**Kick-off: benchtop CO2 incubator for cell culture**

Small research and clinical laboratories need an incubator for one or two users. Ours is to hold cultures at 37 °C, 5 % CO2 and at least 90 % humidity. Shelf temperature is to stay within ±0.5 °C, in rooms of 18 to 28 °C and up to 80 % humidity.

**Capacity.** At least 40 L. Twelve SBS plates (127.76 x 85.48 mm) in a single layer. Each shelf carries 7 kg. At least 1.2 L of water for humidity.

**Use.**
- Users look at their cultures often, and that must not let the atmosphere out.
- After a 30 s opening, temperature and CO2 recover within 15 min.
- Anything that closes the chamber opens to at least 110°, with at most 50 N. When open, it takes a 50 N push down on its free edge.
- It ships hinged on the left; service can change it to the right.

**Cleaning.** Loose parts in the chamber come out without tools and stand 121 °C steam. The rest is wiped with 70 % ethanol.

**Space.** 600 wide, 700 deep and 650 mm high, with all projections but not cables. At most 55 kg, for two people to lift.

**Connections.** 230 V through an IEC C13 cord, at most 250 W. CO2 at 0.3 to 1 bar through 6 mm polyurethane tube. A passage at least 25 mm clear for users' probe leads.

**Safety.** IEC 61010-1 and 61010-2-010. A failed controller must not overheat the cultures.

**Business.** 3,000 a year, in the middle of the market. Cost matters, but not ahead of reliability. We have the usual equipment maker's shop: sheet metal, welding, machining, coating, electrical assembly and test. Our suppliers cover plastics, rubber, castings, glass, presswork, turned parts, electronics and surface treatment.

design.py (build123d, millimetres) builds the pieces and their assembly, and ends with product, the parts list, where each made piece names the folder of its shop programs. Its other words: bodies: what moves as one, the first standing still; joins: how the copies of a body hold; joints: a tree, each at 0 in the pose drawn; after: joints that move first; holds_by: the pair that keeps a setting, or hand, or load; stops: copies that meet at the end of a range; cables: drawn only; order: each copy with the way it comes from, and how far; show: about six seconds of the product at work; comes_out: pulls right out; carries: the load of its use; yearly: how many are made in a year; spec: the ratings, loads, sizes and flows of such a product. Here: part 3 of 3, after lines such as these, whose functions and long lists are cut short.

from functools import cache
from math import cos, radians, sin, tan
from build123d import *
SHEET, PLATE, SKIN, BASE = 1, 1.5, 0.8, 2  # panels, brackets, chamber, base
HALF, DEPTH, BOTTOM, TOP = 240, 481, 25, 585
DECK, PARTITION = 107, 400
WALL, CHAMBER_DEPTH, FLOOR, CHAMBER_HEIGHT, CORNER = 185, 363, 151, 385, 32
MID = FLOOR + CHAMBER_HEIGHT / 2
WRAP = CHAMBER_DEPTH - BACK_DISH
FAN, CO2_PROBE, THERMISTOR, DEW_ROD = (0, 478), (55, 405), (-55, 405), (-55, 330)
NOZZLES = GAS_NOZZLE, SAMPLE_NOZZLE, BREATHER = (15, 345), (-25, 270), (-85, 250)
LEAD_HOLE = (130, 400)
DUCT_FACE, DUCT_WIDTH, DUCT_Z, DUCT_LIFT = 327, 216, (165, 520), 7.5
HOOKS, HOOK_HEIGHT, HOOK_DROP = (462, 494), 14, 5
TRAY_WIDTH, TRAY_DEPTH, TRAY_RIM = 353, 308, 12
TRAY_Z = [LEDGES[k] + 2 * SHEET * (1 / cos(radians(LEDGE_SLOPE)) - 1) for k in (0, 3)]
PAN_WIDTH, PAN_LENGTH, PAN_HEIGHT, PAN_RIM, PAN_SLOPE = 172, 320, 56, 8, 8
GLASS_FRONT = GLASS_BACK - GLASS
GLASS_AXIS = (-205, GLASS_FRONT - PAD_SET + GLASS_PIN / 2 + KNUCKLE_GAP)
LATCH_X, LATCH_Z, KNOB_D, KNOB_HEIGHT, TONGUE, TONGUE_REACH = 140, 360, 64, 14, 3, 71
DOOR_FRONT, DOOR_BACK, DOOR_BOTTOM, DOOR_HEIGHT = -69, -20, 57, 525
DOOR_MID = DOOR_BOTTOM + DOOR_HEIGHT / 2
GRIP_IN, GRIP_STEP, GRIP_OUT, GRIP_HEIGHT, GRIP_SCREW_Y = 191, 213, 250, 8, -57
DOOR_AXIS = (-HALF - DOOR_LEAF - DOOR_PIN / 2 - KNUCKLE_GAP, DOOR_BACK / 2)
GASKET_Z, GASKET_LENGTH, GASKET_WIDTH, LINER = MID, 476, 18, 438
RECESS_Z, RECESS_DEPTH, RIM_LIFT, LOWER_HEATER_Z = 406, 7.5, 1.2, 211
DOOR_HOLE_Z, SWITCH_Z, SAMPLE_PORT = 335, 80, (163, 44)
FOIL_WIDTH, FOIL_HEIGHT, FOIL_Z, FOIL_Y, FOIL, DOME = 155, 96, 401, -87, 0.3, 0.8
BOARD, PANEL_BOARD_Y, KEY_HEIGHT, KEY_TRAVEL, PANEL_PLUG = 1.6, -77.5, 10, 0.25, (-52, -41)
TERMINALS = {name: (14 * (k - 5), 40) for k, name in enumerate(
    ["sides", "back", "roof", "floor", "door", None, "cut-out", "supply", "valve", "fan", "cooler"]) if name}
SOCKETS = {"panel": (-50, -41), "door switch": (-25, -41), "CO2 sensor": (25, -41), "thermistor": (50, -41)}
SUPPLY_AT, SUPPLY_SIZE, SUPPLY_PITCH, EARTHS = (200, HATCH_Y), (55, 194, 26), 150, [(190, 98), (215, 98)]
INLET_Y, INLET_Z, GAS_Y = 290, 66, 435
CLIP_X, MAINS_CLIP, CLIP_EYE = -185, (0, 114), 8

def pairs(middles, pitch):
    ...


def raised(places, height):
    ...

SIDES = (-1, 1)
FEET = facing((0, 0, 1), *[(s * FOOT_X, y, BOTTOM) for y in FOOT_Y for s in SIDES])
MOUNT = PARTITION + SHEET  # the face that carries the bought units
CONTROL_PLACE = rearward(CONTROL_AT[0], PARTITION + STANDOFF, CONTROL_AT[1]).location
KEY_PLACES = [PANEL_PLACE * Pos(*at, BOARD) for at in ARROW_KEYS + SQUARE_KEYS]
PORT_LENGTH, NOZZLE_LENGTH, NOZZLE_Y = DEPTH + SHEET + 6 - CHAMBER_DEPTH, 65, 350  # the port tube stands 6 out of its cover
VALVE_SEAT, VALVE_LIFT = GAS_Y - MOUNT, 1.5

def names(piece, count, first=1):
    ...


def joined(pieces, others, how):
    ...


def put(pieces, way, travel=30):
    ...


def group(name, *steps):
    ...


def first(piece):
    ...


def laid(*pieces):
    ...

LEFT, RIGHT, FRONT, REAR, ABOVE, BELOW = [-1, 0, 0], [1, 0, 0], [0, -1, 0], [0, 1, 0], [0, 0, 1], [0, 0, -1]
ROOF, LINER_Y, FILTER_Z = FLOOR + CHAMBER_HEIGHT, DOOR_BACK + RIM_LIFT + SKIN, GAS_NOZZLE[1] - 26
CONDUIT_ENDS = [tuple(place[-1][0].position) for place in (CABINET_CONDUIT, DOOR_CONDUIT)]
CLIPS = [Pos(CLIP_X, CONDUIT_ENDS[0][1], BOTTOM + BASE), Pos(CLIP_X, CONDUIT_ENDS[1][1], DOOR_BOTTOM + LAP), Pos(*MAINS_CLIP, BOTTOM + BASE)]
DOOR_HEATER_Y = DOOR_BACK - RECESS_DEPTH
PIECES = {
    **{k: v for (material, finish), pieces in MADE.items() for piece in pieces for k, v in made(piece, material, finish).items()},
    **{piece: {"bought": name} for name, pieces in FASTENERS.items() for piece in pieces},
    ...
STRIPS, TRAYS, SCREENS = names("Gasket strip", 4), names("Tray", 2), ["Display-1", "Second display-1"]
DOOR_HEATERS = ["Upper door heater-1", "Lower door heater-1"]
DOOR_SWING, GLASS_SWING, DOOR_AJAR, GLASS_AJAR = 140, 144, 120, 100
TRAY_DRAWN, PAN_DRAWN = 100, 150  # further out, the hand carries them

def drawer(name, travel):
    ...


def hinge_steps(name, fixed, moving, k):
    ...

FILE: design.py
# Wiring: conduit and cord, and the leads inside

def run(body, *path):
    """The points and headings of a cable along a path, with its corners rounded."""
    points = []
    for a, b in zip(map(Vector, path), map(Vector, path[1:])):
        way, ease = (b - a).normalized(), min(4, (b - a).length / 3)
        ends = a + way * ease * bool(points), b - way * ease * (b != Vector(path[-1]))
        points += [[body, list(end), list(way)] for end in ends]
    return points


def cable(d, colour, *path, in_door=()):
    return {"d": d, "finish": f"{colour} plastic", "through": run("cabinet", *path) + run("door", *in_door)}


def on_control(x, y, z):
    return tuple((CONTROL_PLACE * Pos(x, y, BOARD + z)).position)


def lead(terminal, side, *path, in_door=(), d=1.8):
    """A wire from one pole of a screw terminal of the control board."""
    x, y = TERMINALS[terminal]
    beside = lambda points: [Vector(point) + Vector(-side, 0, side) * 0.4 * d for point in points]
    return cable(d, "red" if side > 0 else "black", *[on_control(x + side * 2.54, y + out, 4) for out in (0, 18)], *beside(path), in_door=beside(in_door))


def leads(terminal, *path, **words):
    return [lead(terminal, side, *path, **words) for side in SIDES]


def plugged(socket, *path, in_door=()):
    """A sheathed cable from a socket of the control board."""
    return cable(4, "grey", *[on_control(*SOCKETS[socket], z) for z in (4, 35)], *path, in_door=in_door)


GAP_Y, JACKET_X, ROOF_GAP, LOOM_Y = PARTITION - 4.5, WALL + 6, ROOF + 3.5, 455  # where the wires have room
CONDUIT_X = -HALF - 12


def inward(k):
    """Through the partition's grommet."""
    x, z = LEAD_HOLE[0] + 5 * cos(radians(60 * k)), LEAD_HOLE[1] + 5 * sin(radians(60 * k))
    return [(x, MOUNT + 18, z), (x, GAP_Y, z)]


def to_door(x, shift):
    """Down the rear room and under the deck to the conduit; and from it into the door."""
    cabinet, door = [[(CONDUIT_X, y + aside, z), (12 - HALF, y + aside, z), *[(end, y + aside, clip.position.Z + CLIP_EYE) for end in pairs([CLIP_X], 40)]]
                     for (_, y, z), clip, aside in zip(CONDUIT_ENDS, CLIPS, (shift, -shift))]
    return [(x, LOOM_Y, 82), (x, cabinet[0][1], 82), *cabinet[::-1]], door


HEATER_WAY, PANEL_WAY = to_door(122, -3), to_door(110, 3)
MAINS = [(26 - HALF, INLET_Y + 9 * k, INLET_Z) for k in (-1, 0, 1)]
SUPPLY_ENDS, SUPPLY_Z, MAINS_Z = pairs([SUPPLY_AT[1]], SUPPLY_SIZE[1]), BOTTOM + BASE + 18, BOTTOM + BASE + CLIP_EYE
CHANNEL_Z, LINER_GAP = FLOOR - 5, DOOR_BACK - 4
CUT_OUT_ENDS, DOOR_CUT_OUT = pairs([WRAP / 2], 20), pairs([LOWER_HEATER_Z], 20)
CABLES = [
    *leads("sides", *inward(0), (JACKET_X, GAP_Y, 450), (JACKET_X, 320, 450), (WALL - 4, 300, 450)),
    *leads("sides", *inward(2), (100, GAP_Y, 445), (-JACKET_X, GAP_Y, 445), (-JACKET_X, 320, 445), (4 - WALL, 300, 445)),
    *leads("back", *inward(5), (JACKET_X, GAP_Y, 380), (JACKET_X, CHAMBER_DEPTH, 380), (170, CHAMBER_DEPTH + 1.6, 380)),
    *leads("roof", *inward(1), (120, GAP_Y, ROOF_GAP), (110, 330, ROOF_GAP), (110, 312, ROOF + 2.5)),
    *leads("floor", *inward(4), (124, GAP_Y, 160), (4, GAP_Y, 160), (4, GAP_Y, CHANNEL_Z), (4, 320, CHANNEL_Z), (4, 310, FLOOR - 3)),
    # the cut-outs of roof and floor lie in series, ahead of all heaters
    lead("cut-out", 1, *inward(3), (108, GAP_Y, 420), (108, GAP_Y, ROOF_GAP), (3, 340, ROOF_GAP), (3, CUT_OUT_ENDS[1], ROOF_GAP), d=2.2),
    cable(2.2, "red", (-2, CUT_OUT_ENDS[1], ROOF_GAP), (-2, GAP_Y, ROOF_GAP), (-JACKET_X + 20, GAP_Y, ROOF_GAP), (-JACKET_X + 20, GAP_Y, 160),
          (-3, GAP_Y, 160), (-3, GAP_Y, CHANNEL_Z), (-3, CUT_OUT_ENDS[1], CHANNEL_Z)),
    lead("cut-out", -1, *inward(3), (116, GAP_Y, 166), (-1, GAP_Y, 166), (-1, GAP_Y, CHANNEL_Z + 1), (-1, CUT_OUT_ENDS[1], CHANNEL_Z + 1), d=2.2),
    # the door's two foils lie in parallel, behind its own cut-out
    *[lead("door", side, (122, LOOM_Y, 358), *HEATER_WAY[0], in_door=[*HEATER_WAY[1], (-125, LINER_GAP, 95), (x, LINER_GAP, 140), (x, y, z)])
      for side, x, y, z in ((1, 0, LINER_GAP, DOOR_CUT_OUT[0]), (-1, -10, DOOR_BACK - 2, 160))],
    {"d": 1.8, "finish": "red plastic", "through": run("door", (0, LINER_GAP, DOOR_CUT_OUT[1]), (0, LINER_GAP, 240), (0, DOOR_BACK - 2, 250))},
    *[{"d": 1.8, "finish": f"{colour} plastic", "through": run("door", (x, DOOR_BACK - 2, 262), (x, DOOR_HEATER_Y - 3, 280), (x, DOOR_HEATER_Y - 2, 300))}
      for colour, x in (("red", 0), ("black", -10))],
    *leads("supply", (110, 425, 372), (212, 425, 372), (212, 425, SUPPLY_Z), (212, SUPPLY_ENDS[1], SUPPLY_Z), d=2.2),
    *leads("valve", (60, GAS_Y, 370), (GAS_NOZZLE[0] + 11, GAS_Y, 370)),
    *leads("fan", (85, 425, 385), (85, 425, FAN[1]), (21, 425, FAN[1])),
    *leads("cooler", (50, LOOM_Y, 362), (-30, LOOM_Y, 362), (DEW_ROD[0], 425, 362), (DEW_ROD[0], 425, DEW_ROD[1] + 20)),
    plugged("CO2 sensor", (90, 465, 300), (CO2_PROBE[0], 465, CO2_PROBE[1]), (CO2_PROBE[0], MOUNT + 45, CO2_PROBE[1])),
    plugged("thermistor", (45, 465, 300), (THERMISTOR[0], 465, THERMISTOR[1]), (THERMISTOR[0], MOUNT + 12, THERMISTOR[1])),
    plugged("door switch", (140, 445, SWITCH_Z), (140, 25, SWITCH_Z), (0, 25, SWITCH_Z), (0, 8, SWITCH_Z)),
    plugged("panel", (110, LOOM_Y, 235), *PANEL_WAY[0], in_door=[*PANEL_WAY[1], (0, -62, 90), (0, -62, DOOR_HOLE_Z), (0, -81, DOOR_HOLE_Z),
            (PANEL_PLUG[0], -81, DOOR_HOLE_Z), (PANEL_PLUG[0], -81, FOIL_Z + PANEL_PLUG[1])]),
    *[cable(2.5, colour, start, (x, start[1], INLET_Z), (x, y, MAINS_Z), (end, y, MAINS_Z), (end, SUPPLY_ENDS[0], MAINS_Z))
      for colour, start, x, y, end in zip(("blue", "brown"), MAINS[::2], (-165, -155), pairs(MAINS_CLIP[1:], 5), (195, 185))],
    cable(2.5, "#9acd32", MAINS[1], (-160, INLET_Y, INLET_Z), (-160, EARTHS[0][1], 29), (EARTHS[0][0] - 5, EARTHS[0][1], 29)),
    cable(2.5, "#9acd32", (EARTHS[1][0], EARTHS[1][1] + 5, 29), (EARTHS[1][0], 118, MAINS_Z), (EARTHS[1][0], SUPPLY_ENDS[0], MAINS_Z)),
    # the conduit is a corrugated tube round the door's leads
    cable(16, "black", CONDUIT_ENDS[0], (CONDUIT_X, *CONDUIT_ENDS[0][1:]), in_door=[(CONDUIT_X, *CONDUIT_ENDS[1][1:]), CONDUIT_ENDS[1]]),
    # the mains cord is moulded into its connector
    cable(7, "black", (-HALF - 36, INLET_Y - 14.5, INLET_Z), (-295, INLET_Y - 14.5, INLET_Z), (-295, 330, 4), (-180, 390, 4), (185, 470, 4), (150, 540, 4)),
]


def act(name, joint, start, end, grip, at, by, *curve):
    return {"act": name, "joint": joint, "from": start, "to": end, "grip": grip, "at": at, "hold": "Base-1", "by": by, "curve": curve, "source": "worked"}


DOOR_EDGE, WING = [GRIP_OUT - 4, DOOR_FRONT, DOOR_MID], [LATCH_X + KNOB_D / 2 + 8, GLASS_FRONT - 7, LATCH_Z]
MAGNETS, CAM = [*names("Magnet strip", 4), "hinge friction"], [["Latch knob-1", "Keeper-1"], ["Latch knob-1", "Glass-1"], "push of the mouth gasket and of the sponge ring"]
ACTS = [
    act("door open", "door", 0, DOOR_AJAR, "Grip-2", DOOR_EDGE, MAGNETS, [0, 0], [0.2, 25], [1, 6], [3, 1], [DOOR_AJAR, 1]),
    act("turn the latch open", "latch", 0, 90, "Latch knob-1", WING, CAM, [0, 0], [1, 15], [8, 13], [18, 7], [89, 7], [90, 15]),
    act("swing the glass open", "glass", 0, GLASS_AJAR, "Latch knob-1", WING, ["gasket cling", "hinge friction"], [0, 0], [0.3, 3], [2, 0.3], [GLASS_AJAR, 0.3]),
    act("drawer: pull a tray", "upper tray", 0, TRAY_DRAWN, "Tray-2", [(TRAY_WIDTH - SHEET) / 2, DUCT_FACE - TRAY_DEPTH + 6, TRAY_Z[1] + TRAY_RIM - 3],
        [["Tray-2", "Chamber side-1"], ["Tray-2", "Chamber side-2"]], [0, 0], [0.5, 4], [3, 3], [TRAY_DRAWN, 3]),
    {"act": "lift a plate onto a tray", "mate": "SBS plate", "from": 0, "to": 30, "hold": "Tray-2", "by": ["its weight"], "curve": [[0, 0.8], [30, 0.8]],
     "source": "worked"},
    act("pull the water pan", "pan", 0, PAN_DRAWN, "Water pan-1", [0, CHAMBER_DEPTH - PAN_LENGTH + 3, FLOOR + PAN_HEIGHT],
        [["Water pan-1", "Chamber roof-1"], "weight of 1.5 l of water"], [0, 0], [0.5, 7.5], [3, 6], [PAN_DRAWN, 6]),
    act("turn the latch shut", "latch", 90, 0, "Latch knob-1", WING, CAM, [90, 7], [18, 7], [10, 18], [1, 14], [0, 20]),
    act("door shut", "door", DOOR_AJAR, 0, "Grip-2", DOOR_EDGE, MAGNETS, [DOOR_AJAR, 1], [3, 1], [1, -4], [0.2, -20], [0, 10]),
    # the finger presses the foil, and the foil the plunger
    act("key press", "key 8", 0, KEY_TRAVEL, "Key plunger-8", list(raised(KEY_PLACES, KEY_HEIGHT)[7].position), ["snap dome of the bought switch", "foil"],
        [0, 0.5], [0.12, 3.3], [0.2, 2.6], [KEY_TRAVEL, 5]),
    act("push cap off the sample port", "cap", 0, 20, "Sample cap-1", [SAMPLE_PORT[0], -14, SAMPLE_PORT[1]], [["Sample cap-1", "Sample port-1"]],
        [0, 0], [0.5, 32], [7, 16], [14, 0], [20, 0]),
]

product = {
    "name": "Benchtop CO2 incubator, 50 L",
    "yearly": 3000,
    "pieces": PIECES,
    "bodies": {
        "cabinet": ["Base-1"],
        "door": ["Door skin-1", "Door back-1", "Door foam-1", "Door liner-1", *DOOR_HEATERS, "Cut-out-3", "Cable clip-2", "Cable cover-1",
                 "Striker-1", "Switch magnet-1", "Pod-1",
                 "Door grommet-1", "Key foil-1", "Panel board-1", "Conduit plug-2", "Conduit bushing-2", *STRIPS, *names("Magnet strip", 4),
                 *names("Grip", 2), *names("Grip screw", 6), *names("Liner screw", 10), *names("Door nut", 26), *names("Striker screw", 2),
                 *names("Pod screw", 4), *names("Panel screw", 6), *SCREENS, *names("Window", 2), *names("Door leaf", 2), *names("Hinge screw", 4, 5),
                 *names("Plug", 4, 5), *names("Key switch", 10)],
        "glass": ["Glass-1", "Latch disc-1", "Latch seal-1", "Latch O-ring-1", *names("Glass leaf", 2), *names("Glass pad", 4),
                  *names("Clamp plate", 2), *names("Glass screw", 4), *names("Glass sleeve", 4)],
        "latch": ["Latch knob-1", "Latch washer-1", "Latch screw-1"],
        "lower tray": ["Tray-1"], "upper tray": ["Tray-2"], "pan": ["Water pan-1"],
        "fan": ["Motor shaft-1", "Impeller-1", "Fan washer-1", "Fan nut-1"], "valve": ["Valve plunger-1"], "cap": ["Sample cap-1"],
        **{f"key {k}": [f"Key plunger-{k}"] for k in range(1, 11)},
        **{f"foot {k}": [f"Foot-{k}", f"Foot pad-{k}"] for k in range(1, 5)},
    },
    "joins": [
        *joined(["Left side-1", "Right side-1"], ["Base-1", "Deck-1", "Partition-1"], "weld"), ["Deck-1", "Partition-1", "weld"],  # spot welds
        *joined(names("Weld nut", 4), ["Base-1"], "weld"),
        *joined(names("Chamber side", 2), names("Chamber roof", 2), "weld"),  # TIG, ground flush
        *joined([*names("Chamber side", 2), *names("Chamber roof", 2)], ["Mouth flange-1"], "weld"),  # by laser
        *joined([*names("Chamber side", 2), *names("Chamber roof", 2), *names("Post", 4), *names("Nozzle", 3), "Port tube-1"], ["Chamber back-1"], "weld"),  # by laser
        # self-clinching nuts, standoffs and studs: the sheet flows into their grooves
        *joined(names("Frame nut", 24), ["Front frame-1"], "press"), *joined(names("Top nut", 2), ["Top-1"], "press"),
        *joined(names("Left nut", 5), ["Left side-1"], "press"), *joined(names("Right nut", 5), ["Right side-1"], "press"),
        *joined(names("Cover nut", 2), ["Rear cover-1"], "press"), *joined(names("Door nut", 26), ["Door back-1"], "press"),
        *joined([*names("Standoff", 6), *names("Unit nut", 10)], ["Partition-1"], "press"), *joined(names("Earth stud", 2), ["Base-1"], "press"),
        ["Conduit plug-1", "Right side-1", "snap"], ["Conduit bushing-1", "Left side-1", "snap"],
        *joined(["Conduit plug-2", "Conduit bushing-2"], ["Door skin-1"], "snap"),
        *joined([*names("Front plug", 2), *names("Front plug", 2, 4)], ["Front frame-1"], "snap"),
        *joined(["Front plug-3", "Front plug-6"], ["Kick panel-1"], "snap"),
        ["Level foam-1", "Deck-1", "glue"], ["Level foam-2", "Top-1", "glue"], ["Side foam-1", "Left side-1", "glue"], ["Side foam-2", "Right side-1", "glue"],
        ["Back foam-1", "Back heater-1", "glue"], ["Back heater-1", "Chamber back-1", "glue"], ["Door foam-1", "Door skin-1", "glue"],
        ["Side heater-1", "Chamber side-1", "glue"], ["Side heater-2", "Chamber side-2", "glue"], ["Heater-1", "Chamber roof-2", "glue"],
        ["Heater-2", "Chamber roof-1", "glue"], *joined(DOOR_HEATERS, ["Door liner-1"], "glue"),
        ["Cut-out-1", "Heater-1", "glue"], ["Cut-out-2", "Heater-2", "glue"], ["Cut-out-3", "Lower door heater-1", "glue"],
        *joined(["Cable clip-1", "Cable clip-3"], ["Base-1"], "glue"), ["Cable clip-2", "Door back-1", "glue"],
        *joined([*names("Probe grommet", 2), *names("Sensor grommet", 2)], ["Chamber back-1"], "snap"), ["Shaft seal-1", "Seal carrier-1", "press"],
        ["Lead grommet-1", "Partition-1", "snap"], ["Door grommet-1", "Door skin-1", "snap"], ["Mouth gasket-1", "Front frame-1", "snap"],
        *joined(names("Stopper", 2), ["Port tube-1"], "press"), *joined(["Sample hose-1"], ["Nozzle-2", "Sample port-1"], "press"),
        *joined(["Duct-1"], names("Post", 4), "rests"), ["Fan cover-1", "Duct-1", "rests"],  # hung by keyholes and by hooks
        # push-in fittings, each with a toothed collet and an O-ring inside
        ["Gas filter-1", "Gas valve-1", "press"], *joined(["Gas hose-1"], ["Gas filter-1", "Gas inlet-1"], "press"), ["Vent filter-1", "Nozzle-3", "press"],
        ["Mains cord-1", "Mains inlet-1", "press"],  # a plug that its contact springs hold, and that pulls out by hand
        *[[STRIPS[k], STRIPS[k - 1], "weld"] for k in range(4)],  # hot-plate welds at the mitres
        *[[f"Magnet strip-{k}", f"Gasket strip-{k}", "press"] for k in range(1, 5)],  # slid in, and shut in by the mitres
        ["Switch magnet-1", "Striker-1", "glue"], *joined(["Pod-1", *names("Window", 2)], ["Key foil-1"], "glue"),
        *joined(SCREENS + names("Key switch", 10), ["Panel board-1"], "solder"),
    ],
    "joints": [
        # the magnets hold it shut, and open it swings free until it meets the buffers
        {"name": "door", "type": "hinge", "on": "cabinet", "moves": "door", "at": [*DOOR_AXIS, DOOR_MID], "axis": BELOW, "range": [0, DOOR_SWING], "holds_by": "hand"},
        {"name": "glass", "type": "hinge", "on": "cabinet", "moves": "glass", "at": [*GLASS_AXIS, MID], "axis": BELOW, "range": [0, GLASS_SWING],
         "after": {"door": DOOR_SWING, "latch": 90}, "holds_by": "hand"},
        {"name": "latch", "type": "hinge", "on": "glass", "moves": "latch", "at": [LATCH_X, GLASS_FRONT, LATCH_Z], "axis": FRONT, "range": [0, 90],
         "after": {"door": DOOR_AJAR}, "holds_by": ["Latch washer-1", "Latch disc-1"]},  # pressed together by the sponge ring
        # the trays lie on their ledges; the pan lies on the floor, guided only over its last 35 mm by the duct
        drawer("lower tray", DUCT_FACE), drawer("upper tray", DUCT_FACE), drawer("pan", CHAMBER_DEPTH),
        *[{"name": f"key {k}", "type": "slide", "on": "door", "moves": f"key {k}", "at": list(place.position), "axis": REAR, "range": [0, KEY_TRAVEL]}
          for k, place in enumerate(KEY_PLACES, 1)],
        {"name": "fan", "type": "hinge", "on": "cabinet", "moves": "fan", "at": [FAN[0], MOUNT, FAN[1]], "axis": FRONT},
        {"name": "valve", "type": "slide", "on": "cabinet", "moves": "valve", "at": [GAS_NOZZLE[0], GAS_Y, GAS_NOZZLE[1]], "axis": ABOVE, "range": [0, VALVE_LIFT]},
        {"name": "cap", "type": "slide", "on": "cabinet", "moves": "cap", "at": [SAMPLE_PORT[0], 0, SAMPLE_PORT[1]], "axis": FRONT, "range": [0, 20],
         "comes_out": True, "holds_by": ["Sample cap-1", "Sample port-1"]},
        *[{"name": f"foot {k}", "type": "screw", "on": "cabinet", "moves": f"foot {k}", "at": list(place.position), "axis": BELOW, "pitch": 1.5,
           "range": [0, 4500], "comes_out": True} for k, place in enumerate(FEET, 1)],
    ],
    "stops": [*[{"joint": "latch", "at": at, "between": ["Latch knob-1", "Latch disc-1"]} for at in (0, 90)],
              {"joint": "door", "at": DOOR_SWING, "between": ["Door skin-1", "Door buffer-1"]}],
    "cables": CABLES,

    "order": [
        group("left side", first("Left side-1"), put(names("Left nut", 3), FRONT), put(names("Left nut", 2, 4), RIGHT)),
        group("right side", first("Right side-1"), put(names("Right nut", 3), FRONT), put(names("Right nut", 2, 4), LEFT)),
        group("partition", first("Partition-1"), put([*names("Standoff", 6), *names("Unit nut", 10)], FRONT)),
        group("chamber", first("Chamber back-1"), put(names("Post", 4), FRONT), put([*names("Nozzle", 3), "Port tube-1"], REAR, 90),
              put(names("Chamber roof", 2), FRONT), put("Chamber side-1", LEFT), put("Chamber side-2", RIGHT), put("Mouth flange-1", FRONT),
              put([*names("Probe grommet", 2), *names("Sensor grommet", 2), "Back heater-1", *names("Pillar", 4)], REAR, 140),
              put("Side heater-1", LEFT), put("Side heater-2", RIGHT), put("Heater-1", ABOVE), put("Cut-out-1", ABOVE),
              put("Heater-2", BELOW), put("Cut-out-2", BELOW), put("Back foam-1", REAR, 140)),
        group("motor", first("Seal carrier-1"), put("Shaft seal-1", FRONT), put(["Motor-1", "Motor shaft-1"], REAR, 90)),
        group("kick panel", first("Kick panel-1"), put("Door switch-1", REAR, 40), put([*names("Switch screw", 2), "Sample port-1"], FRONT), put("Port nut-1", REAR, 40)),
        group("frame", first("Front frame-1"), put(names("Frame nut", 6), RIGHT), put(names("Frame nut", 6, 7), LEFT), put(names("Frame nut", 12, 13), REAR, 40)),
        group("top", first("Top-1"), put("Top nut-1", RIGHT), put("Top nut-2", LEFT), put("Level foam-2", BELOW, 60)),
        group("rear cover", first("Rear cover-1"), put(names("Cover nut", 2), FRONT)),
        *[hinge_steps(*leaves, k) for leaves in (("Glass", "Frame leaf", "Glass leaf"), ("Door", "Cabinet leaf", "Door leaf")) for k in (1, 2)],
        group("glass door", first("Glass-1"), put(names("Glass sleeve", 4), FRONT), put(names("Glass pad", 2), FRONT), put([*names("Glass pad", 2, 3), "Latch seal-1"], REAR),
              put(["@Glass hinge 1", "@Glass hinge 2"], FRONT), put([*names("Clamp plate", 2), "Latch disc-1"], REAR),
              put([*names("Glass screw", 4), "Latch knob-1"], FRONT), put("Latch O-ring-1", REAR), put("Latch washer-1", REAR), put("Latch screw-1", REAR)),
        group("panel", first("Panel board-1"), put(SCREENS, FRONT), *[put([f"Key switch-{k}", f"Key plunger-{k}"], FRONT) for k in range(1, 11)]),
        group("foil", first("Key foil-1"), put(names("Window", 2), REAR)),
        group("pod", first("Pod-1"), put("@panel", REAR), put(names("Panel screw", 6), REAR), put("@foil", FRONT)),
        *[group(f"strip {k + 1}", first(STRIPS[k]), put(f"Magnet strip-{k + 1}", RIGHT if k % 2 else ABOVE, GASKET_LENGTH)) for k in range(4)],
        group("gasket", first("@strip 1"), put("@strip 2", ABOVE), put("@strip 3", RIGHT), put("@strip 4", BELOW)),
        group("liner", first("Door liner-1"), put(DOOR_HEATERS, FRONT), put("Cut-out-3", FRONT)),
        group("door back", first("Door back-1"), put(names("Door nut", 7), RIGHT), put(names("Door nut", 7, 8), LEFT),
              put([*names("Door nut", 2, 15), "Cable clip-2"], ABOVE), put(names("Door nut", 10, 17), FRONT, 50), put("@gasket", REAR),
              put("@liner", REAR, 40), put("Cable cover-1", REAR), put(names("Liner screw", 10), REAR)),
        group("door", first("Door skin-1"), put("Door grommet-1", FRONT), put("@pod", FRONT), put(names("Pod screw", 4), REAR, 70), put("Door foam-1", REAR, 60),
              put("@door back", REAR, 60), put(names("Grip", 2), FRONT), put([*names("Grip screw", 3), "Conduit bushing-2"], LEFT),
              put([*names("Grip screw", 3, 4), *names("Plug", 4, 5), "Conduit plug-2"], RIGHT), put("Striker-1", BELOW, 40), put(names("Striker screw", 2), BELOW),
              put("Switch magnet-1", REAR), put(["@Door hinge 1", "@Door hinge 2"], LEFT), put(names("Hinge screw", 4, 5), LEFT)),
        first("Base-1"), put(names("Weld nut", 4), ABOVE), put(names("Earth stud", 2), BELOW), put("@left side", LEFT, 60), put("@right side", RIGHT, 60),
        put("@partition", ABOVE, 500), put("Deck-1", FRONT, 410),
        *[put([f"Foot-{k}", f"Foot pad-{k}"], BELOW) for k in range(1, 5)],
        put("Lead grommet-1", REAR, 90), put(["Cable clip-1", "Cable clip-3"], FRONT, 140), put("@kick panel", FRONT, 40),
        put(names("Toothed washer", 2), ABOVE, 570), put(names("Kick screw", 2), ABOVE, 570),
        put("Level foam-1", ABOVE, 490), put(names("Side foam", 2), ABOVE, 450), put("@chamber", FRONT, 530), put(names("Post screw", 4), REAR, 95),
        put("@frame", FRONT, 60), put("@top", ABOVE, 60), put(names("Door buffer", 2), LEFT), put(["Side screw-1", "Side screw-2", "Side screw-5", "Conduit bushing-1"], LEFT),
        put(["Side screw-3", "Side screw-4", "Side screw-6", *names("Plug", 4), "Conduit plug-1"], RIGHT),
        put(["Mouth gasket-1", *names("Front plug", 6), "Sample cap-1"], FRONT, 40),
        put(["Gas inlet-1", "Mains inlet-1"], LEFT, 40), {"put": ["Inlet nut-1"], "path": [[60, 0, 0], [0, 70, 0]]},
        put([*names("Inlet screw", 2), "Mains cord-1"], LEFT),
        put("@motor", REAR, 160), put(["Gas valve-1", "Valve plunger-1"], REAR, 90), put(["Cooler-1", "Cooler jacket-1"], REAR, 90),
        put(["CO2 sensor-1", "Thermistor-1", "Control board-1", "Vent filter-1"], REAR, 160),
        put([*names("Unit screw", 10), *names("Board screw", 6)], REAR, 95),
        *[{"put": pieces, "path": [[0, 0, 18], [90, 0, 0]]} for pieces in (["Earth lug-1"], ["Earth nut-1"], ["Earth lug-2"], ["Earth nut-2"], ["Power supply-1"])],
        put(names("Unit screw", 2, 11), BELOW),
        put(["Dew rod-1", "Impeller-1", "Stopper-2"], FRONT, 450), put("Fan washer-1", FRONT, 400), put("Fan nut-1", FRONT, 400),
        {"put": ["Set screw-1"], "path": [[0, 0, -20], [0, 90, 0]]},
        {"put": ["Gas filter-1"], "path": [[0, 0, -20], [0, 70, 0]]}, laid("Gas hose-1"), laid("Sample hose-1"),
        {"put": ["Duct-1"], "path": [[0, 0, DUCT_LIFT], [0, -400, 0]]}, {"put": ["Fan cover-1"], "path": [[0, 0, HOOK_DROP + 0.5], [0, -400, 0]]},
        put(["Water pan-1", *TRAYS], FRONT, 400),
        put("@glass door", FRONT, 60), put("Keeper-1", RIGHT, 50), put(names("Frame screw", 12), FRONT, 40),
        put("@door", FRONT, 90), put(names("Hinge screw", 4), LEFT),
        put("@rear cover", REAR), put([*names("Wall bracket", 2), "Port cover-1"], REAR), put(names("Rear screw", 8), REAR, 50), put("Stopper-1", REAR),
        put("Hatch-1", RIGHT), put(names("Toothed washer", 2, 3), RIGHT), put(names("Hatch screw", 2), RIGHT),
    ],
    "show": [{"light": True, "seconds": 0.5}, {"move": {"door": DOOR_AJAR}, "seconds": 1.5}, {"move": {"latch": 90}, "seconds": 0.7},
             {"move": {"glass": GLASS_AJAR}, "seconds": 1.3}, {"move": {"upper tray": TRAY_DRAWN, "pan": 120}, "seconds": 1},
             {"move": {"upper tray": 0, "pan": 0, "fan": 720}, "seconds": 1}],
    "carries": [{"on": [tray], "newtons": 70} for tray in TRAYS],
    "spec": {
        "size": [None, None, TOP], "grams": 46000, "volts": 230, "watts": 185,
        "hot": dict.fromkeys([*names("Heater", 2), *names("Side heater", 2), "Back heater-1", *DOOR_HEATERS], 55),
        "wetted": [*names("Chamber side", 2), *names("Chamber roof", 2), "Chamber back-1", "Duct-1", "Fan cover-1", *TRAYS, "Water pan-1", "Impeller-1",
                   "Dew rod-1", "Seal carrier-1", "Shaft seal-1", "Glass-1", "Mouth gasket-1", "Latch disc-1", "Stopper-2"],
        "meets": ["water", "ethanol"], "range_c": [5, 50],
        "bar": 1, "loads": [{"in": "Gas hose-1", "bar": 1}],  # in the gas line only; the chamber breathes to the room
        "flows": [{"of": "carbon dioxide", "bar": 1, "in": [-HALF - 6, GAS_Y, INLET_Z], "out": [GAS_NOZZLE[0], NOZZLE_Y + 2, GAS_NOZZLE[1]],
                   "open": {"valve": VALVE_LIFT}, "shut": {"valve": 0}, "bore": 1}],
        "acts": ACTS,
    },
}
